We run the sorting halls of several regional recycling authorities and buy by open tender. We need a double-acting pneumatic tie-rod cylinder, cushioned and with a magnetic piston, to push sorting carriages whose present cylinders are worn out.

1. Quantity: 300 a year. Price ceiling: 480 dollars each, delivered.
2. Rating: 5 in bore, full 16 in (406.4 mm) stroke; air at 6.9 bar normally, 17.2 bar at most.
3. Load: a 445 kg carriage, level, on its own rails, at up to 500 mm/s. It must be down to 150 mm/s or less when it reaches either end.
4. Duty: six double strokes a minute, two shifts, every working day.
5. Surroundings: indoors, dusty, 5 to 50 °C.
6. Mounting, NFPA MS4: four 5/8-11 UNC screws from below, 68.3 mm across and 479.4 mm along, the first pair 61.9 mm behind the retracted rod's shoulder. Our bed holes give 1 mm of play. Rod axis 69.7 mm above the bed.
7. Rod end: 3/4-16 UNF male, 28.6 mm long, held by a 7/8 in spanner. A pilot 38.02 to 38.07 mm across, its front 15.9 mm behind the shoulder, must stand at least 5 mm clear.
8. Ports: on top, for our 1/2 NPT fittings, 59.0 mm behind the shoulder and 479.4 mm apart.
9. Our magnetic switches clamp to 1/2 in tie rods on a 104.1 mm square.
10. The bay is 160 mm wide and 160 mm high, fittings excluded, and open along its right side, seen from the rod end. End-of-stroke settings must be made from that side, with the cylinder in place.
11. Mass under 13 kg, so one fitter can lift it.
12. Our workshops change seals with hand tools and buy them from the general trade.
13. Bidders will be fluid-power makers with casting, moulding, sheet-metal, welding, machining and finishing, in house or nearby, and the usual merchants for metal, seals and fasteners.

**Design reasoning**

**Forces from the air and the carriage**

1. The bore area is π × 127²/4 = 12,668 mm². That gives 8.74 kN of push at 6.9 bar and 21.8 kN at 17.2 bar. The rod takes away 507 mm², so the pull is 4% less. The carriage brings ½ × 445 × 0.5² = 56 J to each end. Everything in the load path is sized for 21.8 kN, and the threads must bear millions of reversals.

**A barrel that one fitter can lift**

2. The tube is aluminium 6063-T6, 133.35 mm outside and 127.05 mm inside. Ordinary steel would shield the piston's magnet from the switches. Brass would not, but the tube would weigh 4.9 kg instead of 1.54 kg and take the cylinder past 13 kg. Hoop stress at 17.2 bar is 1.72 × 127.05/(2 × 3.15) = 35 MPa. Hard anodising gives the seals a wearing surface.

3. The covers are aluminium 6061-T6, 139.7 mm square, which covers the tube and stays inside the 160 mm bay. Die-cast covers would save cutting. But a die at an assumed 15,000 dollars adds 50 dollars to each of the first year's 300 cylinders, a tenth of the price, and the castings still need machining. Both covers are therefore cut from plate.

4. Four 42CrMo4 tie rods clamp the stack. A nut torque of 50 N m gives about 50/(0.2 × 0.0127) = 19.7 kN in each, 79 kN in all, against 21.8 kN of air. If a rod took its whole share of the air load as well, its thread would see 25.1 kN/103 mm² = 244 MPa; the bar yields at 690 MPa. The clamp shortens the tube by about 0.4 mm, so the tube is cut to 443.1 mm and free travel is 407.5 mm before tightening.

**Stroke between fixed mounting holes**

5. The port and screw spacings set where the covers sit. With covers 42 and 36 mm thick, the clamped tube is 442.7 mm long. Two 4.5 mm pilots and 407.1 mm of travel leave 26.6 mm for the piston. That just holds two 6 mm cup grooves, a 6.6 mm wear band groove and four 2 mm lands. The magnet has no axial room of its own, so it lies under the wear band as two half rings.

6. The piston is aluminium, 126 mm across. Its metal clears the bore by 0.5 mm a side, and the filled PTFE band does the guiding.

**Stopping 445 kg in 25 mm**

7. Rubber bumpers are the cheap choice. One that yields 5 mm must absorb 56 J plus 44 J of driving work, a mean force of 20 kN at every stroke. Air cushions spread the stop over 24.5 mm. They need a mean of (56 + 214 J)/(11,879 mm² × 24.5 mm) = 9.3 bar to stop the carriage fully.

8. A sleeve ahead of the piston and a spear behind it, both 31.7 mm across, enter floating seals inside the covers. On reversal each seal shifts and lets air past, so no separate check valve is needed. A 3 mm wall bored 33 mm backs each seal's flat face.

9. Trapped air leaves through a 6 mm bypass and past a conical needle. Both needles sit on the open side of the bay, sunk into the covers. A retaining ring stops each one from being screwed out.

**Rod, gland and seal changes**

10. The rod is 25.4 mm. The 38 mm pilot limits it: a 35 mm rod would leave 1.5 mm a side for seals and metal. As a free-ended column 471 mm long, it buckles at π² × 205,000 × 20,400/(4 × 471²) = 47 kN, over twice the thrust. At the front thread's relief, 16.8 mm across, the stress is up to 21.8 kN/222 mm² = 98 MPa each way. The roots of both thread reliefs have 1 mm radii, because the duty makes fatigue the risk.

11. A bronze gland guides the rod and carries a U-cup and a wiper against the dust. Air pushes it out with only 831 mm² × 1.72 MPa = 1.43 kN. A small round retainer with its own screws would hold that, and the barrel would stay clamped during a seal change. A full square plate under the tie rod nuts needs no further screws or tapped holes, so the price decides for it. The cost is that the front nuts come off for every rod seal.

**Ports without a taper tap**

12. Our machines cut no taper thread. The ports are therefore 1/2-14 NPSF, the straight Dryseal thread that takes NPT fittings. A 14.3 mm drilling leads on to the cushion chamber. At 500 mm/s it passes 6.3 l/s at about 40 m/s.

**Making**

- Head and cap: milled square, then pilot and chamber turned in one chucking so that they run true; side holes last; black anodised.
- Retainer plate: milled, with recess, bore and tie rod holes cut from the head's side; black anodised.
- Tube: drawn tube, faced, chamfered, honed, hard anodised.
- Tie rods: drawn bar of pitch diameter, threads rolled, zinc plated.
- Rod: turned, flats milled, ground, hard chromed, polished.
- Gland, piston, sleeve, spear and needles: turned from bar. The spear's hex socket is broached.
- Seal washer: laser cut from stainless sheet.
- Bought: nuts, nitrile seals, PTFE rings, magnets, retaining rings, label, shipping caps and the locked regulator. There are no cables; the other valves and the hoses belong to the host machine.

**Assembly and service**

1. Slide the sleeve and O-ring onto the rod. Screw on the piston and lock it with the spear, both with medium-strength thread locker.
2. Fit magnets, wear band, backup washers and cups.
3. Fit each cover's cushion seal, O-ring, needle and ring. The cap's seal is held by a washer and retaining ring.
4. Fit the gland's seals.
5. Push the tube onto the cap and feed the piston in through a ring compressor.
6. Add head, gland, plate, tie rods and nuts. Tighten crosswise with the mounting faces on a flat table.
7. Test for leaks and set the needles, then add the label and shipping caps. Pack the regulator, locked at 6.9 bar, with the cylinder.

For a rod seal, vent the air, uncouple the carriage and lift the cylinder out. Take off the front nuts and plate, then lever the gland out by the groove in its flange.

**Check against the brief**

- Price: not costed; parts, work, regulator and delivery have to be added up against the 480 dollars before bidding. Bar, plate and tube without casting tools, and the plate under existing nuts, serve it.
- Stroke: met, 443.1 − 0.4 − 9 − 26.6 = 407.1 mm once clamped. Only 0.7 mm is spare, so the tolerances of tube, pilots and piston, still to be set, must together stay within it. A tube cut to 442.7 mm would leave 0.3 mm.
- 17.2 bar: met by calculation in tube, tie rods and rod under steady pressure; each cylinder is leak tested. Missed for cushioned stops with 17.2 bar driving the piston: a full stop would need a mean of (56 + 534 J)/(11,879 mm² × 24.5 mm) = 20 bar in the cushion, over the rating. A regulator locked at 6.9 bar is therefore packed loose with each cylinder, to go ahead of its valve, so that higher supply pressure never drives a stroke. It must take 17.2 bar at its inlet and pass 6.3 × 7.9 = 50 l/s of free air; its flow has to be checked and its price counted in the 480 dollars. The buyer must also be asked to accept this limit on the driving pressure.
- 150 mm/s at the ends: to be tested. At 6.9 bar we estimate about 100 mm/s with needles two turns open, and a cushion peak of 14 to 15 bar.
- Duty: to be tested. Estimated peak stress at the rod's relief is 234 MPa against a fatigue limit near 284 MPa, a thin margin. That is at 17.2 bar; the thrust at the regulated 6.9 bar gives 234 × 6.9/17.2 = 94 MPa. Landing at 100 mm/s can load the rod more. If it alone gave, at 205,000 × 507/471 = 221,000 N/mm, the jolt would be 0.1 × √(221,000,000 × 445) = 31 kN, or 234 × 31/21.8 = 333 MPa, over the limit. Barrel and coupling give too, so the real jolt has to be measured. Unless it proves below 31 × 284/333 = 26 kN, the needles must be closed further until the carriage lands below 100 × 284/333 = 85 mm/s, and the cushion's peak worked out anew. Fatigue at the rod's thread roots, which are sharper than the relief, is still to be calculated.
- Dust and temperature: wiper and nitrile seals suit them, as nitrile usually bears about −30 to 100 °C; seal life to be tested.
- Mounting: hole positions met, and the axis height too, at 69.67 mm for 69.7 mm. Clamping draws the spacing in from 479.8 to 479.4 mm and puts the first pair 61.9 mm behind the shoulder. With the bed holes' 1 mm of play, friction must hold the thrust: 21.8 kN/(4 × 0.15) = 36 kN of clamp per screw, to be tested in the aluminium threads. A landing jolt of 31 kN would need 31/(4 × 0.15) = 52 kN; if the threads can't bear that, a key to the bed must take the thrust, and the buyer would have to allow it.
- Rod end and pilot: thread, flats and pilot met; the thread's 28.6 mm include a 2.5 mm relief, and the pilot is 38.05 mm across and stands 6.35 mm clear of the plate. The front nuts and tie rods reach 6.8 mm past it, so the machine must clear them; whether it does is an open question to the buyer. With a tube cut to 442.7 mm, clamping would leave the retracted shoulder 16.3 mm ahead of the pilot's front and miss the 15.9 mm by 0.4 mm. The tube is therefore cut to 442.7 + 0.4 = 443.1 mm, so that clamping brings shoulder, mounting holes and ports to their places.
- Ports: position met once clamped. Sealing to be tested: NPT fittings need sealant in this thread, and the tap drill is 0.2 mm over the usual size.
- Switches: the square is met, but only the tie rods' threads are 1/2 in. The exposed shank is 11.9 mm, so the brackets' grip is to be tested, as is switching through the tube. If they slip, the shank must be 12.7 mm, with cut threads.
- Bay: met, 139.7 mm wide and 139.5 mm high, with both needles on one side.
- Mass: about 11.3 kg estimated; to be weighed.
- Seal changes: met with hand tools, including retaining ring pliers and a ring compressor, except for the piston's static O-ring. That one lies behind thread locker, which may need heat. The locker is a medium-strength grade, as a high-strength one would surely need it; its release by hand tools and its hold under the duty have to be tested. O-rings are AS568 sizes; second sources for cups and cushion seals are to be confirmed.

Limits to state in the tender: lowering the same load upright, the cushions allow about 300 mm/s by estimate. A vented cylinder does not hold its load. The rod is not a guide, so side loads belong on the rails. The regulator must stay fitted and locked, as the cushions depend on it.

design.py (build123d, millimetres) builds the pieces and their assembly, and ends with product, the parts list, where each made piece names the folder of its shop programs. Its other words: bodies: what moves as one, the first standing still; joins: how the copies of a body hold; joints: a tree, each at 0 in the pose drawn; holds_by: the pair that keeps a setting, or hand, or load; loose: taken away before the rest moves; flexible: thin and springy; stops: copies that meet at the end of a range; order: each copy with the way it comes from, and how far; show: about six seconds of the product at work; stands: false if it is held, hung or bolted down; mounted: what a wall, door or bench holds; yearly: how many are made in a year; spec: the ratings, loads, sizes and flows of such a product; drives: what moves each axis; tools: tool points with their payload.

FILE: design.py
"""Double-acting NFPA tie-rod air cylinder: 5 in bore, 16 in stroke, side-tapped (MS4), cushioned, magnetic piston."""
from math import cos, degrees, pi, radians, tan

from build123d import *


inch = 25.4
edge_break, small_break = 0.5, 0.3
drill_point = 140

# Main sizes. The axis runs along x, from 0 at the head's front face.
bore = 5 * inch
stroke = 16 * inch
tube_squeeze = 0.4  # the tightened tie rods shorten the tube by this; all is drawn before they are tightened
travel = stroke + 0.7 + tube_squeeze
square = 5.5 * inch
corner_r = 0.8
axis_height = 69.67  # NFPA MS4, above the mounting face
over_covers = 20.5 * inch + tube_squeeze
head_t = 42
cap_t = 36
plate_t = inch / 2

# Tube
tube_od = 5.25 * inch
honed_bore = bore + 0.05  # H9 once it is hard anodised
tube_length = over_covers - head_t - cap_t
tube_lead, tube_lead_angle = 0.8, 30

# Tie rods, 1/2-20 UNF rolled on a shank of pitch diameter
tie_square = 104.1
tie_thread, tie_pitch = inch / 2, inch / 20
tie_shank = 15 / 32 * inch
tie_hole = 33 / 64 * inch
tie_chamfer = 1
tie_past_nut = 2
tie_thread_shows = 6
nut_af, nut_t = 3 / 4 * inch, 7 / 16 * inch  # ASME B18.2.2
tie_start = -plate_t - nut_t - tie_past_nut
tie_length = over_covers + nut_t + tie_past_nut - tie_start
tie_front_thread = head_t + tie_thread_shows - tie_start
tie_rear_thread = tie_thread_shows + cap_t + nut_t + tie_past_nut

# Static seals, AS568 -0xx series
cord = 1.78
cord_depth, cord_width = 1.4, 2.4

# Cover pilots and cushion chambers
pilot_d, pilot_length = bore - 0.08, 4.5
pilot_lead, lead_angle = 0.5, 30
pilot_groove_d, pilot_groove_at = bore - 2 * cord_depth, 0.5
recess_d, recess_depth = 105, 1
chamber_d = 1.5 * inch
gland_seat_d, gland_seat_lead = 1.625 * inch, 1.5
cushion_groove_d, cushion_groove_w = 1.75 * inch, 5.6
backing_d, backing_t = 33, 3  # the wall that carries a cushion seal's whole flat face
head_lip = 2
cap_floor = 6
washer_seat_d, washer_t, washer_play, washer_end_play = 1.875 * inch, 1.5, 0.3, 0.15
seal_ring_groove_d, seal_ring_groove_w, seal_ring_t = 50.5, 1.75, 1.57  # MS16625 ring for a 1-7/8 in bore
cap_lip = 2.5

# Ports for 1/2 NPT and NPTF fittings. The machines cut no taper thread, so they are Dryseal 1/2-14 NPSF (ASME B1.20.3),
# the straight thread in which those fittings wedge and seal
port_span = 479.4
head_port_at = 24.1
cap_port_at = over_covers - tube_squeeze - head_port_at - port_span
port_thread, port_pitch = 20.9, inch / 14  # pitch diameter 19.6
port_thread_depth = 18  # a fitting is hand tight at 5.4, and wrench tight three turns on at 10.8
port_drill, port_drill_depth = 18.45, 23  # 0.2 over the usual 23/32 in, to ease the tap's cut
passage_d, passage_depth = 9 / 16 * inch, 58

# Side mounting, NFPA MS4, 5/8-11 UNC
mount_across, mount_span = 68.3, 479.4
head_mount_at = 27
cap_mount_at = over_covers - tube_squeeze - head_mount_at - mount_span
mount_thread, mount_pitch, mount_depth = 5 / 8 * inch, inch / 11, 23.8
mount_drill, mount_drill_depth = 17 / 32 * inch, 31

# Cushion needles, 3/8-24 UNF; depths count from the cover's side face
head_needle_at, cap_needle_at = 18.5, cap_port_at
needle_bore, needle_bore_depth = inch / 2, 15
needle_thread, needle_pitch = 3 / 8 * inch, inch / 24
needle_thread_depth, needle_drill, needle_drill_depth = 30.5, 8.5, 38
seat_d, seat_hole_depth = 7 / 32 * inch, 53.5
bypass_d, bypass_depth = 6, 34.5
needle_ring_bore, needle_ring_bore_depth, needle_lead = 14, 3.5, 1
needle_ring_groove_d, needle_ring_groove_w, needle_ring_t = 14.6, 1.1, 1  # DIN 472 ring for a 14 mm bore
needle_ring_at = 1.6
needle_turns, needle_set = 3, 2
needle_head_d, needle_head_length = needle_bore - 0.1, 8
needle_groove_d, needle_groove_at = needle_bore - 2 * cord_depth, 4
needle_neck_d, needle_neck_length, needle_thread_length = 8, 2.2, 13
needle_stem_d, needle_tip_d, needle_angle = inch / 4, 2.4, 25
slot_w, slot_depth = 1.5, 2
needle_out = needle_ring_at + needle_ring_t
seat_depth = needle_drill_depth + (needle_drill - seat_d) / 2 / tan(radians(drill_point / 2))
needle_seat_at = seat_depth - needle_out - needle_turns * needle_pitch
needle_cone_at = needle_seat_at - (needle_stem_d - seat_d) / 2 / tan(radians(needle_angle))
needle_length = needle_seat_at + (seat_d - needle_tip_d) / 2 / tan(radians(needle_angle))

# Gland; places count from the head's front face
gland_d = 38.05  # NFPA pilot, 1.497 to 1.499 in
plate_bore = 1.5 * inch
spigot_d = gland_seat_d - 0.05  # too large for the plate's bore, so the gland fits one way round only
gland_nose, gland_spigot = 3 / 4 * inch, 5 / 8 * inch
flange_d, flange_t = 2 * inch, 4.75
flange_seat_d, flange_seat_depth = flange_d + 0.4, flange_t - 0.04  # the plate nips the flange
pry_groove_d, pry_groove_w = flange_d - 4, 2
pry_groove_at = -(flange_t + pry_groove_w) / 2
gland_groove_d, gland_groove_at = gland_seat_d - 2 * cord_depth, 5
gland_lead = 1
rod_bore = inch
gland_mouth_d = 29.4
rod_groove_d = 33.3
wiper_at, wiper_groove_w = -17.5, 3.2
rod_seal_at, rod_seal_groove_w = -11.8, 4.8

# Piston; places count from its front face
piston_d = bore - 1
piston_t = tube_length - travel - 2 * pilot_length
cup_groove_d, cup_groove_w, piston_land = 117.5, 6, 2
ring_play, split_angle = 0.1, 45
band_t, band_w, band_groove_w, band_gap = inch / 16, inch / 4, 6.6, 3
band_groove_d = bore - ring_play - 2 * band_t
magnet_groove_d, magnet_groove_w = 114, 4
magnet_w = magnet_groove_w - 2 * ring_play
backup_t, ring_gap = 0.8, 0.5
journal_bore, journal_bore_depth = 13 / 16 * inch, 5.5
piston_ring_d = journal_bore + 2 * cord_depth
spanner_d, spanner_depth, spanner_circle = 8, 8, 3 * inch

# Piston rod, NFPA small male end, 3/4-16 UNF
rod_d = rod_bore - 0.08  # before its hard chrome
rod_thread, rod_pitch, rod_thread_length = 3 / 4 * inch, inch / 16, 1.125 * inch
rod_tap_drill = 11 / 16 * inch
rod_shoulder = 1.375 * inch
relief_d, relief_w, relief_r = 16.8, 2.5, 1
rod_chamfer = 1.3
neck_d, neck_length, neck_angle = 15 / 16 * inch, 11, 20
flats_af, flats_length = 7 / 8 * inch, 9.5
journal_d, journal_in_piston = journal_bore - 0.05, 4.5
tail_length = 17

# Cushion sleeve and spear
cushion_d, sleeve_length, spear_length = 31.7, 30, 34
cushion_taper, cushion_angle, cushion_nose_r = 3, 15, 1
spear_thread_depth, spear_drill_depth = 19.5, 22
socket_af, socket_depth = 3 / 8 * inch + 0.05, 8  # for a 3/8 in hex key
socket_drill, socket_drill_depth, socket_mouth_d = 9.8, 9.5, 11.6

# Lip seals as they sit; the lips are drawn into what they press
lip_press = 0.3
cup_height, rod_seal_height = 3 / 16 * inch, 5 / 32 * inch
cushion_seal_od, cushion_lip_d, cushion_seal_t = 42, cushion_d - 1, 4.8

# Retaining rings: wall, lug and plier hole
needle_ring_shape, seal_ring_shape = (2, 3.4, 1.7), (4.3, 5.5, 2.4)

# Shipping parts
plug_flange_d, plug_flange_t, plug_mouth_d, plug_hollow_d = 24, 1.2, 18.5, 16.5
plug_length, plug_tip_d = 14, 17.6
protector_d, protector_length, protector_r = 31, 52, 6
protector_wall = 1.5
label_length, label_width, label_t, label_r = 54, 38, 0.1, 3

# Places along the axis, with the rod in
cap_face = over_covers - cap_t
piston_at = cap_face - pilot_length - piston_t
rod_tip = tube_squeeze - rod_shoulder - rod_thread_length
rod_journal_at = piston_at - sleeve_length - rod_tip
rod_tail_at = piston_at + journal_in_piston - rod_tip
rod_length = piston_at + piston_t + tail_length - rod_tip
head_groove_at = head_t + pilot_length - recess_depth - head_lip - cushion_groove_w
seal_ring_groove_at = cap_t + pilot_length - recess_depth - cap_lip - seal_ring_groove_w
washer_seat_at = seal_ring_groove_at - washer_t - washer_end_play
cap_groove_at = washer_seat_at - cushion_groove_w
head_backing_at, cap_backing_at = head_groove_at - backing_t, cap_groove_at - backing_t
cup_grooves_at = (piston_land, piston_t - piston_land - cup_groove_w)

UP = (Align.CENTER, Align.CENTER, Align.MIN)


def half_section(*corners):
    """Half of a round piece's section, from (diameter, z) corners."""
    with BuildSketch(Plane.XZ) as half:
        with BuildLine():
            Polyline(*[(d / 2, z) for d, z in corners], close=True)
        make_face()
    return half.sketch


def ring_section(inner, outer, z, width):
    return half_section((inner, z), (outer, z), (outer, z + width), (inner, z + width))


def rim(part, d, z):
    """The round edges of diameter d that lie at height z."""
    return [e for e in part.edges().filter_by(GeomType.CIRCLE) if abs(2 * e.radius - d) < 0.01 and abs(e.arc_center.Z - z) < 0.01]


def flare(length, angle):
    """What a cone of that half angle gains in diameter over its length."""
    return 2 * length * tan(radians(angle))


def tapped_hole(thread, depth, drill, drill_depth, angle=drill_point):
    """A countersunk blind tapped hole, down from z = 0."""
    point = drill / 2 * tan(radians(90 - angle / 2))
    with BuildPart() as hole:
        revolve(half_section((0, 0), (thread + 2 * edge_break, 0), (thread, -edge_break), (thread, -depth),
                             (drill, -depth), (drill, -drill_depth), (0, -drill_depth - point)), Axis.Z)
    return hole.part


def square_block(thickness):
    """The block of head, cap and plate; the mounting face is toward -y."""
    with BuildPart() as block:
        with BuildSketch(), Locations((0, -axis_height)):
            RectangleRounded(square, square / 2 + axis_height, corner_r, align=(Align.CENTER, Align.MIN))
        extrude(amount=thickness)
        chamfer(block.edges().group_by(Axis.Z)[0] + block.edges().group_by(Axis.Z)[-1], edge_break)
        # The holes' chamfers are small, to leave the nuts their seat
        with GridLocations(tie_square, tie_square, 2, 2):
            Hole(tie_hole / 2)
        chamfer(rim(block, tie_hole, 0) + rim(block, tie_hole, thickness), small_break)
    return block.part


def port_hole():
    with BuildPart() as hole:
        add(tapped_hole(port_thread, port_thread_depth, port_drill, port_drill_depth))
        with BuildSketch():
            Circle(passage_d / 2)
        extrude(amount=-passage_depth)
    return hole.part


def needle_hole():
    """The O-ring passes clear of the retaining ring's groove, and a cone leads it into its own bore."""
    with BuildPart() as hole:
        revolve(half_section((0, 0), (needle_ring_bore + 2 * edge_break, 0), (needle_ring_bore, -edge_break),
                             (needle_ring_bore, -needle_ring_bore_depth),
                             (needle_bore + flare(needle_lead, lead_angle), -needle_ring_bore_depth),
                             (needle_bore, -needle_ring_bore_depth - needle_lead),
                             (needle_bore, -needle_bore_depth), (needle_thread, -needle_bore_depth),
                             (needle_thread, -needle_thread_depth), (needle_drill, -needle_thread_depth),
                             (needle_drill, -needle_drill_depth), (seat_d, -seat_depth),
                             (seat_d, -seat_hole_depth), (0, -seat_hole_depth)), Axis.Z)
        revolve(ring_section(needle_bore - 1, needle_ring_groove_d, -needle_ring_at, -needle_ring_groove_w), Axis.Z)
    return hole.part


def cover_body(thickness, port_at, mount_at, needle_at, needle_side):
    """What head and cap share. z runs from the outer face toward the tube, and the port faces +y."""
    top = thickness + pilot_length
    with BuildPart() as cover:
        add(square_block(thickness))
        # Tube pilot with its O-ring groove; the piston lands on the rim round the recess
        revolve(half_section((0, thickness), (pilot_d, thickness), (pilot_d, top - pilot_lead),
                             (pilot_d - flare(pilot_lead, lead_angle), top), (recess_d + 2 * recess_depth, top),
                             (recess_d, top - recess_depth), (0, top - recess_depth)), Axis.Z)
        revolve(ring_section(pilot_groove_d, bore, thickness + pilot_groove_at, cord_width), Axis.Z, mode=Mode.SUBTRACT)
        with Locations(Plane((0, square / 2, port_at), z_dir=(0, 1, 0))):
            add(port_hole(), mode=Mode.SUBTRACT)
        with Locations(*[Plane((side * mount_across / 2, -axis_height, mount_at), z_dir=(0, -1, 0)) for side in (-1, 1)]):
            add(tapped_hole(mount_thread, mount_depth, mount_drill, mount_drill_depth), mode=Mode.SUBTRACT)
        with Locations(Plane((needle_side * square / 2, 0, needle_at), z_dir=(needle_side, 0, 0))):
            add(needle_hole(), mode=Mode.SUBTRACT)
        # Bypass from the piston's side to the needle
        with Locations((needle_side * (square / 2 - bypass_depth), 0, needle_at)):
            Cylinder(bypass_d / 2, top - needle_at, align=UP, mode=Mode.SUBTRACT)
    return cover.part


def make_head():
    floor = head_t + pilot_length - recess_depth
    with BuildPart() as head:
        add(cover_body(head_t, head_port_at, head_mount_at, head_needle_at, -1))
        # The gland's seat runs on as the cushion chamber, up to the wall that backs the seal
        revolve(half_section((0, 0), (gland_seat_d + flare(gland_seat_lead, lead_angle), 0), (gland_seat_d, gland_seat_lead),
                             (gland_seat_d, head_backing_at), (backing_d, head_backing_at), (backing_d, head_groove_at),
                             (chamber_d, head_groove_at), (chamber_d, floor), (0, floor)), Axis.Z, mode=Mode.SUBTRACT)
        revolve(ring_section(0, cushion_groove_d, head_groove_at, cushion_groove_w), Axis.Z, mode=Mode.SUBTRACT)
        chamfer(rim(head, chamber_d, floor), edge_break)
        chamfer(rim(head, backing_d, head_groove_at), small_break)
    return head.part


def make_cap():
    floor = cap_t + pilot_length - recess_depth
    with BuildPart() as cap:
        add(cover_body(cap_t, cap_port_at, cap_mount_at, cap_needle_at, 1))
        # Chamber for the spear, the wall that backs the cushion seal, and seats for seal and washer
        revolve(half_section((0, cap_floor), (chamber_d, cap_floor), (chamber_d, cap_backing_at),
                             (backing_d, cap_backing_at), (backing_d, cap_groove_at),
                             (cushion_groove_d, cap_groove_at), (cushion_groove_d, washer_seat_at),
                             (washer_seat_d, washer_seat_at), (washer_seat_d, floor), (0, floor)), Axis.Z, mode=Mode.SUBTRACT)
        revolve(ring_section(0, seal_ring_groove_d, seal_ring_groove_at, seal_ring_groove_w), Axis.Z, mode=Mode.SUBTRACT)
        chamfer(rim(cap, washer_seat_d, floor), edge_break)
        chamfer(rim(cap, cushion_groove_d, washer_seat_at) + rim(cap, backing_d, cap_groove_at), small_break)
    return cap.part


def make_retainer_plate():
    with BuildPart() as plate:
        add(square_block(plate_t))
        with Locations((0, 0, plate_t)):
            CounterBoreHole(plate_bore / 2, flange_seat_d / 2, flange_seat_depth)
        chamfer(rim(plate, plate_bore, 0) + rim(plate, plate_bore, plate_t - flange_seat_depth) + rim(plate, flange_seat_d, plate_t), edge_break)
    return plate.part


def make_tube():
    mouth = honed_bore + flare(tube_lead, tube_lead_angle)
    with BuildPart() as tube:
        revolve(half_section((mouth, 0), (tube_od, 0), (tube_od, tube_length), (mouth, tube_length),
                             (honed_bore, tube_length - tube_lead), (honed_bore, tube_lead)), Axis.Z)
        chamfer(rim(tube, tube_od, 0) + rim(tube, tube_od, tube_length), small_break)
    return tube.part


def make_tie_rod():
    with BuildPart() as tie:
        Cylinder(tie_shank / 2, tie_length, align=UP)
        Cylinder(tie_thread / 2, tie_front_thread, align=UP)
        with Locations((0, 0, tie_length - tie_rear_thread)):
            Cylinder(tie_thread / 2, tie_rear_thread, align=UP)
        chamfer(rim(tie, tie_thread, 0) + rim(tie, tie_thread, tie_length), tie_chamfer)
    return tie.part


def make_gland():
    with BuildPart() as gland:
        revolve(half_section((rod_bore, -gland_nose), (gland_d, -gland_nose), (gland_d, -flange_t), (flange_d, -flange_t),
                             (flange_d, 0), (spigot_d, 0), (spigot_d, gland_spigot - gland_lead),
                             (spigot_d - flare(gland_lead, lead_angle), gland_spigot), (rod_bore, gland_spigot)), Axis.Z)
        # Two screwdrivers in the flange's groove lever the gland out for a change of seals
        revolve(ring_section(pry_groove_d, flange_d, pry_groove_at, pry_groove_w), Axis.Z, mode=Mode.SUBTRACT)
        revolve(ring_section(gland_groove_d, flange_d, gland_groove_at, cord_width), Axis.Z, mode=Mode.SUBTRACT)
        # From the front: mouth, wiper groove, rod seal groove, then the bearing land
        revolve(ring_section(0, gland_mouth_d, -gland_nose, gland_nose + wiper_at), Axis.Z, mode=Mode.SUBTRACT)
        revolve(ring_section(0, rod_groove_d, wiper_at, wiper_groove_w), Axis.Z, mode=Mode.SUBTRACT)
        revolve(ring_section(0, rod_groove_d, rod_seal_at, rod_seal_groove_w), Axis.Z, mode=Mode.SUBTRACT)
        chamfer(rim(gland, gland_d, -gland_nose) + rim(gland, rod_bore, gland_spigot), edge_break)
        chamfer(rim(gland, flange_d, 0) + rim(gland, flange_d, -flange_t), small_break)
    return gland.part


def make_piston_rod():
    neck_end = rod_thread_length + neck_length
    ramp = (rod_d - neck_d) / flare(1, neck_angle)
    with BuildPart() as rod:
        revolve(half_section((0, 0), (rod_thread, 0), (rod_thread, rod_thread_length), (neck_d, rod_thread_length),
                             (neck_d, neck_end), (rod_d, neck_end + ramp), (rod_d, rod_journal_at),
                             (journal_d, rod_journal_at), (journal_d, rod_tail_at), (rod_thread, rod_tail_at),
                             (rod_thread, rod_length), (0, rod_length)), Axis.Z)
        # Thread reliefs, rounded at the root against fatigue
        revolve(ring_section(relief_d, rod_d, rod_thread_length, -relief_w), Axis.Z, mode=Mode.SUBTRACT)
        revolve(ring_section(relief_d, rod_d, rod_tail_at, relief_w), Axis.Z, mode=Mode.SUBTRACT)
        roots = (rod_thread_length - relief_w, rod_thread_length, rod_tail_at, rod_tail_at + relief_w)
        fillet([edge for z in roots for edge in rim(rod, relief_d, z)], relief_r)
        chamfer(rim(rod, rod_thread, 0) + rim(rod, rod_thread, rod_length), rod_chamfer)
        chamfer(rim(rod, neck_d, rod_thread_length) + rim(rod, journal_d, rod_tail_at), edge_break)
        # Wrench flats
        with Locations(*[(side * (flats_af + rod_d) / 2, 0, rod_thread_length) for side in (-1, 1)]):
            Box(rod_d, rod_d, flats_length, align=UP, mode=Mode.SUBTRACT)
    return rod.part


def make_piston():
    with BuildPart() as piston:
        Cylinder(piston_d / 2, piston_t, align=UP)
        # Thread, seat for the rod's journal, and O-ring recess
        revolve(half_section((0, 0), (piston_ring_d, 0), (piston_ring_d, cord_width), (journal_bore, cord_width),
                             (journal_bore, journal_bore_depth), (rod_thread, journal_bore_depth),
                             (rod_thread, piston_t), (0, piston_t)), Axis.Z, mode=Mode.SUBTRACT)
        chamfer(rim(piston, piston_d, 0) + rim(piston, piston_d, piston_t) + rim(piston, rod_thread, piston_t), edge_break)
        chamfer(rim(piston, piston_ring_d, 0) + rim(piston, journal_bore, cord_width), small_break)
        for z in cup_grooves_at:
            revolve(ring_section(cup_groove_d, bore, z, cup_groove_w), Axis.Z, mode=Mode.SUBTRACT)
        # The magnet's groove lies under the wear band
        for d, width in ((band_groove_d, band_groove_w), (magnet_groove_d, magnet_groove_w)):
            revolve(ring_section(d, bore, (piston_t - width) / 2, width), Axis.Z, mode=Mode.SUBTRACT)
        # Holes for a face spanner
        with Locations((0, 0, piston_t)), PolarLocations(spanner_circle / 2, 2):
            Hole(spanner_d / 2, spanner_depth)
    return piston.part


def cushion_body(length):
    """The outside of sleeve and spear, from the piston's face to the nose, whose unbroken taper lifts the seal's lip."""
    nose_d = cushion_d - flare(cushion_taper, cushion_angle)
    with BuildPart() as body:
        revolve(half_section((0, 0), (cushion_d, 0), (cushion_d, length - cushion_taper), (nose_d, length), (0, length)), Axis.Z)
        fillet(rim(body, nose_d, length), cushion_nose_r)
        chamfer(rim(body, cushion_d, 0), edge_break)
    return body.part


def make_cushion_sleeve():
    with BuildPart() as sleeve:
        add(cushion_body(sleeve_length))
        Hole(journal_bore / 2)
        chamfer(rim(sleeve, journal_bore, sleeve_length), edge_break)
    return sleeve.part


def make_cushion_spear():
    with BuildPart() as spear:
        add(cushion_body(spear_length))
        # It is also the piston's lock nut
        with Locations(Plane((0, 0, 0), z_dir=(0, 0, -1))):
            add(tapped_hole(rod_thread, spear_thread_depth, rod_tap_drill, spear_drill_depth, angle=180), mode=Mode.SUBTRACT)
        # The hex socket is blind, so no cushion air passes along the thread
        with Locations((0, 0, spear_length)):
            CounterSinkHole(socket_drill / 2, socket_mouth_d / 2, socket_drill_depth, 90)
        with BuildSketch(Plane.XY.offset(spear_length)):
            RegularPolygon(socket_af / 2, 6, major_radius=False)
        extrude(amount=-socket_depth, mode=Mode.SUBTRACT)
    return spear.part


def make_cushion_needle():
    thread_at = needle_head_length + needle_neck_length
    stem_at = thread_at + needle_thread_length
    with BuildPart() as needle:
        revolve(half_section((0, 0), (needle_head_d, 0), (needle_head_d, needle_head_length), (needle_neck_d, needle_head_length),
                             (needle_neck_d, thread_at), (needle_thread, thread_at), (needle_thread, stem_at),
                             (needle_stem_d, stem_at), (needle_stem_d, needle_cone_at), (needle_tip_d, needle_length),
                             (0, needle_length)), Axis.Z)
        revolve(ring_section(needle_groove_d, needle_bore, needle_groove_at, cord_width), Axis.Z, mode=Mode.SUBTRACT)
        chamfer(rim(needle, needle_head_d, needle_head_length), edge_break)
        chamfer(rim(needle, needle_thread, stem_at), 2 * edge_break)
        Box(needle_bore, slot_w, slot_depth, align=UP, mode=Mode.SUBTRACT)
    return needle.part


def make_seal_washer():
    with BuildPart() as washer:
        with BuildSketch():
            Circle((washer_seat_d - washer_play) / 2)
            Circle(chamber_d / 2, mode=Mode.SUBTRACT)
        extrude(amount=washer_t)
    return washer.part


# Bought parts


def make_tie_rod_nut():
    corners = nut_af / cos(radians(30))
    crown = (corners - nut_af) / 2 * tan(radians(30))
    with BuildPart() as nut:
        with BuildSketch():
            RegularPolygon(nut_af / 2, 6, major_radius=False)
        extrude(amount=nut_t)
        revolve(half_section((tie_thread, 0), (nut_af - 0.2, 0), (corners + 0.2, crown), (corners + 0.2, nut_t - crown),
                             (nut_af - 0.2, nut_t), (tie_thread, nut_t)), Axis.Z, mode=Mode.INTERSECT)
    return nut.part


def make_o_ring(inner):
    with BuildPart() as ring:
        Torus((inner + cord) / 2, cord / 2)
    return ring.part


def make_retaining_ring(outer, thickness, wall, lug, eye):
    """An internal ring, with a lug and a plier hole on each side of its gap."""
    lug_circle_r = outer / 2 - 0.6 * lug
    lug_angle = degrees(lug / lug_circle_r)
    with BuildPart() as ring:
        with BuildSketch():
            Circle(outer / 2)
            with Locations((0, wall / 5)):
                Circle(outer / 2 - wall * 4 / 5, mode=Mode.SUBTRACT)
            with PolarLocations(lug_circle_r, 2, 90 - lug_angle, 4 * lug_angle):
                Circle(lug / 2)
                Circle(eye / 2, mode=Mode.SUBTRACT)
            Rectangle(lug, outer, align=(Align.CENTER, Align.MIN), mode=Mode.SUBTRACT)
        extrude(amount=thickness)
    return ring.part


def make_u_cup(inner, outer, height):
    """The heel lies on z = 0, and the lips open toward +z."""
    lip, back = (outer - inner) / 4, 0.4 * height
    with BuildPart() as cup:
        revolve(half_section((inner + lip_press, 0), (outer - lip_press, 0), (outer - lip_press, back),
                             (outer + 2 * lip_press, height - 0.5), (outer - lip / 2, height), (outer - 1.4 * lip, back),
                             (inner + 1.4 * lip, back), (inner + lip / 2, height), (inner - 2 * lip_press, height - 0.5),
                             (inner + lip_press, back)), Axis.Z)
    return cup.part


def make_rod_wiper():
    """The heel lies on z = 0, and the lip reaches out through the gland's mouth."""
    heel, reach = wiper_groove_w - 0.2, wiper_groove_w + gland_nose + wiper_at
    with BuildPart() as wiper:
        revolve(half_section((rod_d + 1.5, 0), (rod_groove_d + 2 * lip_press, 0), (rod_groove_d + 2 * lip_press, heel),
                             (gland_mouth_d - 0.4, heel), (rod_d + 1, reach), (rod_d - 2 * lip_press, reach), (rod_d + 1.5, heel - 1)), Axis.Z)
    return wiper.part


def make_cushion_seal():
    """The flat face on z = 0 shuts toward the port; return air passes the rim and four channels in the other face."""
    with BuildPart() as seal:
        revolve(half_section((cushion_d + 2, 0), (cushion_seal_od, 0), (cushion_seal_od, cushion_seal_t),
                             (cushion_d + 5, cushion_seal_t), (cushion_d + 3.5, 2.2), (cushion_d + 1.2, cushion_seal_t - 0.4),
                             (cushion_lip_d, cushion_seal_t - 0.6), (cushion_lip_d, cushion_seal_t / 2)), Axis.Z)
        with Locations((0, 0, cushion_seal_t - 1.5)), PolarLocations(cushion_seal_od / 2, 4):
            Box(7, 6, 1.5, align=UP, mode=Mode.SUBTRACT)
        # Ribs centre it in its groove
        with PolarLocations(cushion_groove_d / 2 - 1.5, 4, 45):
            Cylinder(1.5, cushion_seal_t, align=UP)
    return seal.part


def make_split_ring(inner, outer, width, gap):
    with BuildPart() as ring:
        revolve(ring_section(inner, outer, 0, width), Axis.Z)
        Box(gap, outer, width, align=(Align.CENTER, Align.MIN, Align.MIN), mode=Mode.SUBTRACT)
    return ring.part


def make_magnet_half():
    with BuildPart() as magnet:
        revolve(ring_section(magnet_groove_d + ring_play, band_groove_d - ring_play, 0, magnet_w), Axis.Z)
        split(bisect_by=Plane.XZ.offset(-ring_gap / 2), keep=Keep.BOTTOM)
    return magnet.part


def make_port_plug():
    """The flange lies on z = 0."""
    # The skirt wedges in the thread's crests; it is drawn at the major diameter
    with BuildPart() as plug:
        revolve(half_section((0, -plug_length), (plug_tip_d, -plug_length), (port_thread, -plug_length / 2), (port_thread, 0),
                             (plug_flange_d, 0), (plug_flange_d, plug_flange_t), (plug_mouth_d, plug_flange_t),
                             (plug_hollow_d, -plug_flange_t), (plug_hollow_d - 1, plug_flange_t - plug_length),
                             (0, plug_flange_t - plug_length)), Axis.Z)
        fillet(rim(plug, plug_flange_d, plug_flange_t), edge_break)
    return plug.part


def make_rod_protector():
    """Open at z = 0; six ribs inside grip the rod's neck."""
    with BuildPart() as protector:
        Cylinder(protector_d / 2, protector_length, align=UP)
        fillet(rim(protector, protector_d, protector_length), protector_r)
        offset(amount=-protector_wall, openings=protector.faces().sort_by(Axis.Z)[0])
        with PolarLocations(neck_d / 2 - lip_press, 6, 30):
            Box((protector_d - neck_d - protector_wall) / 2 + lip_press, protector_wall, protector_length - protector_r,
                align=(Align.MIN, Align.CENTER, Align.MIN))
    return protector.part


def make_label():
    with BuildPart() as label:
        with BuildSketch(Plane.XZ):
            RectangleRounded(label_width, label_length, label_r)
        extrude(amount=-tube_od)
        revolve(ring_section(tube_od, tube_od + 2 * label_t, -label_length, 2 * label_length), Axis.Z, mode=Mode.INTERSECT)
    return label.part


def rearward(x, y=0, z=0):
    """A piece's z along the axis toward the cap, and its y up."""
    return Location(Plane((x, y, axis_height + z), x_dir=(0, 1, 0), z_dir=(1, 0, 0)))


def forward(x, y=0, z=0):
    """A piece's z along the axis toward the rod end, and its y up."""
    return Location(Plane((x, y, axis_height + z), x_dir=(0, -1, 0), z_dir=(-1, 0, 0)))


def sunk(x, depth):
    """A piece's z into the near side of a cover, at the height of the axis."""
    return Location(Plane((x, depth - square / 2, axis_height), x_dir=(1, 0, 0), z_dir=(0, 1, 0)))


tie_places = [(y * tie_square / 2, z * tie_square / 2) for z in (1, -1) for y in (-1, 1)]
ports_x = (head_port_at, over_covers - cap_port_at)
needles_x = (head_needle_at, over_covers - cap_needle_at)
top_face = axis_height + square / 2
needle_depth = needle_out + (needle_turns - needle_set) * needle_pitch
piston_middle = piston_at + piston_t / 2
cup_heel = piston_t / 2 - piston_land - cup_groove_w + backup_t

if __name__ == "__main__":
    tie_rod, nut, needle, plug = make_tie_rod(), make_tie_rod_nut(), make_cushion_needle(), make_port_plug()
    tube_o_ring, needle_o_ring = make_o_ring(pilot_groove_d), make_o_ring(needle_groove_d)
    needle_ring = make_retaining_ring(needle_ring_groove_d, needle_ring_t, *needle_ring_shape)
    seal_ring = make_retaining_ring(seal_ring_groove_d, seal_ring_t, *seal_ring_shape)
    cushion_seal, magnet = make_cushion_seal(), make_magnet_half()
    piston_cup = make_u_cup(cup_groove_d, bore, cup_height)
    backup = make_split_ring(cup_groove_d + ring_play, bore - ring_play, backup_t, ring_gap)
    wear_band = make_split_ring(band_groove_d, band_groove_d + 2 * band_t, band_w, band_gap)

    assembly = Compound(children=[
        rearward(0) * make_head(),  # Head-1
        forward(over_covers) * make_cap(),  # Cap-1
        rearward(head_t) * make_tube(),  # Tube-1
        rearward(-plate_t) * make_retainer_plate(),  # Retainer plate-1
        *[rearward(tie_start, y, z) * tie_rod for y, z in tie_places],  # Tie rod
        *[forward(-plate_t, y, z) * nut for y, z in tie_places],  # Tie rod nut
        *[rearward(over_covers, y, z) * nut for y, z in tie_places],  # Tie rod nut
        rearward(head_t + pilot_groove_at + cord_width / 2) * tube_o_ring,  # Tube O-ring-1
        rearward(cap_face - pilot_groove_at - cord_width / 2) * tube_o_ring,  # Tube O-ring-2
        rearward(0) * make_gland(),  # Gland-1
        rearward(gland_groove_at + cord_width / 2) * make_o_ring(gland_groove_d),  # Gland O-ring-1
        rearward(rod_seal_at) * make_u_cup(rod_d, rod_groove_d, rod_seal_height),  # Rod seal-1
        forward(wiper_at + wiper_groove_w) * make_rod_wiper(),  # Rod wiper-1
        rearward(head_groove_at) * cushion_seal,  # Cushion seal-1
        forward(over_covers - cap_groove_at) * cushion_seal,  # Cushion seal-2
        forward(over_covers - washer_seat_at) * make_seal_washer(),  # Seal washer-1
        forward(over_covers - seal_ring_groove_at) * Rot(0, 0, split_angle) * seal_ring,  # Seal retaining ring-1
        *[sunk(x, needle_depth) * needle for x in needles_x],  # Cushion needle
        *[sunk(x, needle_depth + needle_groove_at + cord_width / 2) * needle_o_ring for x in needles_x],  # Needle O-ring
        *[sunk(x, needle_ring_at) * needle_ring for x in needles_x],  # Needle retaining ring
        rearward(rod_tip) * make_piston_rod(),  # Piston rod-1
        rearward(piston_at) * make_piston(),  # Piston-1
        rearward(piston_at + cord_width / 2) * make_o_ring(journal_d),  # Piston O-ring-1
        forward(piston_at) * make_cushion_sleeve(),  # Cushion sleeve-1
        rearward(piston_at + piston_t) * make_cushion_spear(),  # Cushion spear-1
        forward(piston_middle - cup_heel) * piston_cup,  # Piston cup-1
        rearward(piston_middle + cup_heel) * piston_cup,  # Piston cup-2
        rearward(piston_middle - cup_heel) * Rot(0, 0, 3 * split_angle) * backup,  # Backup washer-1
        forward(piston_middle + cup_heel) * Rot(0, 0, 3 * split_angle) * backup,  # Backup washer-2
        *[rearward(piston_middle - magnet_w / 2) * Rot(0, 0, turn - split_angle) * magnet for turn in (0, 180)],  # Magnet half
        rearward(piston_middle - band_w / 2) * Rot(0, 0, split_angle) * wear_band,  # Wear band-1
        *[Location((x, 0, top_face)) * plug for x in ports_x],  # Port plug
        forward(tube_squeeze + neck_length - rod_shoulder) * make_rod_protector(),  # Rod protector-1
        rearward(over_covers / 2) * make_label(),  # Label-1
    ])


def thread(male, d, pitch, start, end):
    return {"male": male, "d": d, "pitch": pitch, "from": list(start), "to": list(end)}


def cover_threads(port_at, mount_at, needle_at, side):
    return [thread(False, port_thread, port_pitch, (0, square / 2, port_at), (0, square / 2 - port_thread_depth, port_at)),
            thread(False, needle_thread, needle_pitch, (side * (square / 2 - needle_bore_depth), 0, needle_at),
                   (side * (square / 2 - needle_thread_depth), 0, needle_at)),
            *[thread(False, mount_thread, mount_pitch, (x, -axis_height, mount_at), (x, mount_depth - axis_height, mount_at))
              for x in (-mount_across / 2, mount_across / 2)]]


def nitrile(name):
    return {"bought": name, "material": "rubber NBR", "finish": "black rubber"}


def copies(name, *numbers):
    return [f"{name}-{n}" for n in numbers]


FRONT, REAR, NEAR, ABOVE = [-1, 0, 0], [1, 0, 0], [0, -1, 0], [0, 0, 1]
working_bar, rated_bar = 6.9, 17.2
push_per_bar = pi * bore ** 2 / 4 / 10
needle_open, needle_shut = 360 * (needle_set - needle_turns), 360 * needle_set


def needle_steps(n):
    return [{"group": f"needle {n}", "steps": [{"put": [f"Cushion needle-{n}"]}, {"put": [f"Needle O-ring-{n}"], "from": [0, 1, 0], "travel": 40}]},
            {"put": [f"@needle {n}"], "from": NEAR, "travel": 45},
            {"put": [f"Needle retaining ring-{n}"], "from": NEAR, "travel": 10}]


product = {
    "name": "Tie-rod air cylinder, 5 in bore x 16 in stroke",
    "yearly": 300,
    "pieces": {
        "Head": {"folder": "head", "material": "aluminium 6061-T6", "finish": "black anodised",
                 "threads": cover_threads(head_port_at, head_mount_at, head_needle_at, -1)},
        "Cap": {"folder": "cap", "material": "aluminium 6061-T6", "finish": "black anodised",
                "threads": cover_threads(cap_port_at, cap_mount_at, cap_needle_at, 1)},
        "Retainer plate": {"folder": "retainer_plate", "material": "aluminium 6061-T6", "finish": "black anodised"},
        "Tube": {"folder": "tube", "material": "aluminium 6063-T6", "finish": "anodised aluminium"},
        "Tie rod": {"folder": "tie_rod", "material": "alloy steel 42CrMo4", "finish": "zinc steel",  # drawn bar of 690 MPa yield
                    "threads": [thread(True, tie_thread, tie_pitch, (0, 0, 0), (0, 0, tie_front_thread)),
                                thread(True, tie_thread, tie_pitch, (0, 0, tie_length - tie_rear_thread), (0, 0, tie_length))]},
        "Gland": {"folder": "gland", "material": "phosphor bronze", "finish": "bronze"},  # SAE 660 bearing bronze
        "Piston rod": {"folder": "piston_rod", "material": "alloy steel 42CrMo4", "finish": "chrome",  # drawn bar of 690 MPa yield
                       "threads": [thread(True, rod_thread, rod_pitch, (0, 0, 0), (0, 0, rod_thread_length - relief_w)),
                                   thread(True, rod_thread, rod_pitch, (0, 0, rod_tail_at + relief_w), (0, 0, rod_length))]},
        "Piston": {"folder": "piston", "material": "aluminium 6061-T6", "finish": "aluminium",
                   "threads": [thread(False, rod_thread, rod_pitch, (0, 0, journal_bore_depth), (0, 0, piston_t))]},
        "Cushion sleeve": {"folder": "cushion_sleeve", "material": "free-cutting steel 11SMnPb30", "finish": "nickel steel"},
        "Cushion spear": {"folder": "cushion_spear", "material": "free-cutting steel 11SMnPb30", "finish": "nickel steel",
                          "threads": [thread(False, rod_thread, rod_pitch, (0, 0, 0), (0, 0, spear_thread_depth))]},
        "Cushion needle": {"folder": "cushion_needle", "material": "stainless steel 303", "finish": "blackened steel",
                           "threads": [thread(True, needle_thread, needle_pitch, (0, 0, needle_head_length + needle_neck_length),
                                              (0, 0, needle_head_length + needle_neck_length + needle_thread_length))]},
        "Seal washer": {"folder": "seal_washer", "material": "stainless steel 304", "finish": "stainless steel"},
        "Tie rod nut": {"bought": "hex nut 1/2-20 UNF grade 8, zinc plated", "material": "steel", "finish": "zinc steel",
                        "threads": [thread(False, tie_thread, tie_pitch, (0, 0, 0), (0, 0, nut_t))]},
        "Tube O-ring": nitrile("O-ring AS568-048 NBR 70"),
        "Gland O-ring": nitrile("O-ring AS568-029 NBR 70"),
        "Piston O-ring": nitrile("O-ring AS568-019 NBR 70"),
        "Needle O-ring": nitrile("O-ring AS568-012 NBR 70"),
        "Rod seal": nitrile("U-cup rod seal 1 x 1-5/16 x 5/32 in NBR 80"),
        "Rod wiper": nitrile("snap-in rod wiper 1 in NBR 90"),
        "Piston cup": nitrile("U-cup piston seal 4-5/8 x 5 x 3/16 in NBR 80"),
        "Cushion seal": nitrile("floating cushion seal 1-1/4 in NBR 90"),
        "Backup washer": {"bought": "split backup washer 4-5/8 x 5 x 1/32 in PTFE", "material": "PTFE", "finish": "white plastic", "flexible": True},
        "Wear band": {"bought": "split wear ring 5 x 1/4 x 1/16 in, filled PTFE", "material": "PTFE", "finish": "#5a4632 plastic", "flexible": True},
        "Magnet half": {"bought": "half ring magnet, bonded ferrite, axially magnetised", "material": "ferrite", "finish": "dark grey plastic", "grams": 13},
        "Seal retaining ring": {"bought": "internal retaining ring (circlip) for a 1-7/8 in bore", "material": "spring steel", "finish": "blackened steel", "flexible": True},
        "Needle retaining ring": {"bought": "internal retaining ring (circlip) DIN 472 for a 14 mm bore", "material": "spring steel", "finish": "blackened steel", "flexible": True},
        "Port plug": {"bought": "push-in shipping plug for 1/2 NPT", "material": "LDPE", "finish": "#e8481c plastic"},
        "Rod protector": {"bought": "soft rod end protector cap", "material": "TPE", "finish": "#d2341e plastic"},
        "Label": {"bought": "self-adhesive polyester label 54 x 38", "material": "PET", "finish": "white plastic"},
    },
    "bodies": {
        "barrel": ["Head-1", "Cap-1", "Tube-1"],
        "piston": ["Piston rod-1", "Piston-1", "Piston O-ring-1", "Cushion sleeve-1", "Cushion spear-1", "Wear band-1",
                   *copies("Piston cup", 1, 2), *copies("Backup washer", 1, 2), *copies("Magnet half", 1, 2)],
        "head needle": ["Cushion needle-1", "Needle O-ring-1"],
        "cap needle": ["Cushion needle-2", "Needle O-ring-2"],
        "head plug": ["Port plug-1"],
        "cap plug": ["Port plug-2"],
        "protector": ["Rod protector-1"],
    },
    # Piston and spear are screwed on with medium-strength anaerobic thread locker, the spear by a hex key while a face spanner holds the piston.
    "joins": [["Piston-1", "Piston rod-1", "glue"], ["Cushion spear-1", "Piston rod-1", "glue"], ["Label-1", "Tube-1", "glue"]],
    "joints": [
        # Air drives the slide; the rod also spins freely, all round.
        {"name": "stroke", "type": "turn-slide", "on": "barrel", "moves": "piston", "at": [0, 0, axis_height], "axis": FRONT,
         "range": {"slide": [0, travel]}},
        *[{"name": f"{end} cushion", "type": "screw", "on": "barrel", "moves": f"{end} needle", "at": [x, -square / 2, axis_height], "axis": [0, 1, 0],
           "pitch": needle_pitch, "range": [needle_open, needle_shut], "holds_by": [f"Needle O-ring-{n}", cover]}
          for n, end, cover, x in zip((1, 2), ("head", "cap"), ("Head-1", "Cap-1"), needles_x)],
        *[{"name": f"{end} plug", "type": "slide", "on": "barrel", "moves": f"{end} plug", "at": [x, 0, top_face], "axis": ABOVE,
           "range": [0, 40], "loose": True} for end, x in zip(("head", "cap"), ports_x)],
        {"name": "protector", "type": "slide", "on": "piston", "moves": "protector", "at": [rod_tip, 0, axis_height], "axis": FRONT,
         "range": [0, 60], "loose": True},
    ],
    "stops": [
        {"joint": "stroke.slide", "at": 0, "between": ["Piston-1", "Cap-1"]},
        {"joint": "stroke.slide", "at": travel, "between": ["Piston-1", "Head-1"]},
        *[stop for n, end, cover in ((1, "head", "Head-1"), (2, "cap", "Cap-1")) for stop in (
            {"joint": f"{end} cushion", "at": needle_shut, "between": [f"Cushion needle-{n}", cover]},
            {"joint": f"{end} cushion", "at": needle_open, "between": [f"Cushion needle-{n}", f"Needle retaining ring-{n}"]})],
    ],
    # The only supply is air from the host machine's five-port valve: 6.9 bar working, 17.2 bar at most. There are no electrics.
    # A regulator locked at 6.9 bar, packed with the cylinder, goes ahead of that valve.
    # The forces are the theoretical push; the pull is 4% less, and seals and flow take 3 to 10% of either
    "drives": [{"joint": "stroke.slide", "by": ["Tube-1", "Piston-1"], "rated": round(working_bar * push_per_bar),
                "peak": round(rated_bar * push_per_bar), "speed": 500, "brake": False}],
    # The load is half the push at working pressure. It runs on guides of its own, and never hangs across the rod
    # The cushions seal for the last 24.5 mm. On a level axis at working pressure, with the needles two turns open, they slow that load
    # from 500 mm/s (56 J) to about 100 mm/s, at 14 to 15 bar. Lowered on an upright axis it may enter them at 300 mm/s at most;
    # anything beyond needs shock absorbers on the host machine.
    "tools": [{"on": "Piston rod-1", "at": [rod_tip, 0, axis_height], "payload_kg": 445}],
    "order": [
        {"group": "rod", "steps": [
            {"put": ["Piston rod-1"]},
            {"put": ["Cushion sleeve-1"], "from": REAR, "travel": 80},
            {"put": ["Piston O-ring-1"], "from": REAR, "travel": 50},
            {"put": ["Piston-1"], "from": REAR, "travel": 50},
            {"put": ["Cushion spear-1"], "from": REAR, "travel": 25},
            {"put": ["Magnet half-1"], "from": [0, 1, 1], "travel": 70},
            {"put": ["Magnet half-2"], "from": [0, -1, -1], "travel": 70},
            {"put": ["Wear band-1"], "from": REAR, "travel": 60},
            {"put": ["Backup washer-1"], "from": FRONT, "travel": 20},
            {"put": ["Backup washer-2"], "from": REAR, "travel": 20},
            {"put": ["Piston cup-1"], "from": FRONT, "travel": 20},
            {"put": ["Piston cup-2"], "from": REAR, "travel": 20}]},
        {"group": "head", "steps": [
            {"put": ["Head-1"]},
            {"put": ["Cushion seal-1"], "from": REAR, "travel": 20},
            {"put": ["Tube O-ring-1"], "from": REAR, "travel": 15},
            *needle_steps(1)]},
        {"group": "gland", "steps": [
            {"put": ["Gland-1"]},
            {"put": ["Rod seal-1"], "from": FRONT, "travel": 20},
            {"put": ["Rod wiper-1"], "from": FRONT, "travel": 15},
            {"put": ["Gland O-ring-1"], "from": REAR, "travel": 20}]},
        {"put": ["Cap-1"]},
        {"put": ["Cushion seal-2"], "from": FRONT, "travel": 25},
        {"put": ["Seal washer-1"], "from": FRONT, "travel": 20},
        {"put": ["Seal retaining ring-1"], "from": FRONT, "travel": 15},
        {"put": ["Tube O-ring-2"], "from": FRONT, "travel": 15},
        *needle_steps(2),
        {"put": ["Tube-1"], "from": FRONT, "travel": 30},
        # A ring compressor leads the rear cup's lips into the tube.
        {"put": ["@rod"], "from": FRONT, "travel": 490},
        {"put": ["@head"], "from": FRONT, "travel": 130},
        {"put": ["@gland"], "from": FRONT, "travel": 100},
        {"put": ["Retainer plate-1"], "from": FRONT, "travel": 80},
        {"put": copies("Tie rod", 1, 2, 3, 4), "from": REAR, "travel": 570},
        # The nuts are tightened crosswise to 50 N m, with both mounting faces and the plate on a flat table.
        {"put": copies("Tie rod nut", 1, 2, 3, 4), "from": FRONT, "travel": 25},
        {"put": copies("Tie rod nut", 5, 6, 7, 8), "from": REAR, "travel": 25},
        {"put": ["Label-1"], "from": ABOVE, "travel": 20},
        {"put": copies("Port plug", 1, 2), "from": ABOVE, "travel": 25},
        {"put": ["Rod protector-1"], "from": FRONT, "travel": 60},
    ],
    # In use it is bolted down by the four side-tapped holes.
    "stands": False,
    "mounted": ["Head-1", "Cap-1"],
    "show": [
        {"move": {"head plug": 40, "cap plug": 40, "protector": 60}, "seconds": 0.8},
        {"move": {"head cushion": 180, "cap cushion": 180, "stroke.turn": 90}, "seconds": 0.6},
        {"move": {"stroke.slide": travel}, "seconds": 1.5},
        {"move": {"stroke.slide": 0}, "seconds": 1.5},
        {"move": {"stroke.slide": travel}, "seconds": 1.2},
        {"move": {"stroke.slide": 0}, "seconds": 1.2},
    ],
    "spec": {
        "grams": 11300,
        "size": [None, square, None],
        # The fittings that go into the NPSF ports are 1/2 NPT or NPTF.
        "mates": [["Head-1", "1/2 NPT"], ["Cap-1", "1/2 NPT"], ["Piston rod-1", "3/4-16"], ["Head-1", "5/8-11"], ["Cap-1", "5/8-11"]],
        "loads": [{"in": "Tube-1", "bar": rated_bar},
                  {"on": "Piston rod-1", "newtons": round(rated_bar * push_per_bar), "way": REAR, "at": [rod_tip, 0, axis_height]}],
        "flows": [
            # From each port to its side of the piston. The drilling has 160 mm2, and the ring round the rod in the head 237.
            *[{"of": "air", "bar": rated_bar, "in": [x, 0, top_face - port_drill_depth], "out": [inside, 0, axis_height + bore / 3],
               "open": {"stroke.slide": stroke / 2}, "bore": 12} for x, inside in zip(ports_x, (head_t + 50, cap_face - 50))],
            # Cushion air, from the bypass past the needle to the port
            *[{"of": "air", "bar": rated_bar, "in": [inside, bypass_depth - square / 2, axis_height], "out": [x, 0, top_face - port_drill_depth],
               "open": {"stroke.slide": at, f"{end} cushion": needle_open}, "shut": {"stroke.slide": at, f"{end} cushion": needle_shut}}
              for end, x, inside, at in zip(("head", "cap"), ports_x, (head_t, cap_face), (travel, 0))]],
    },
}
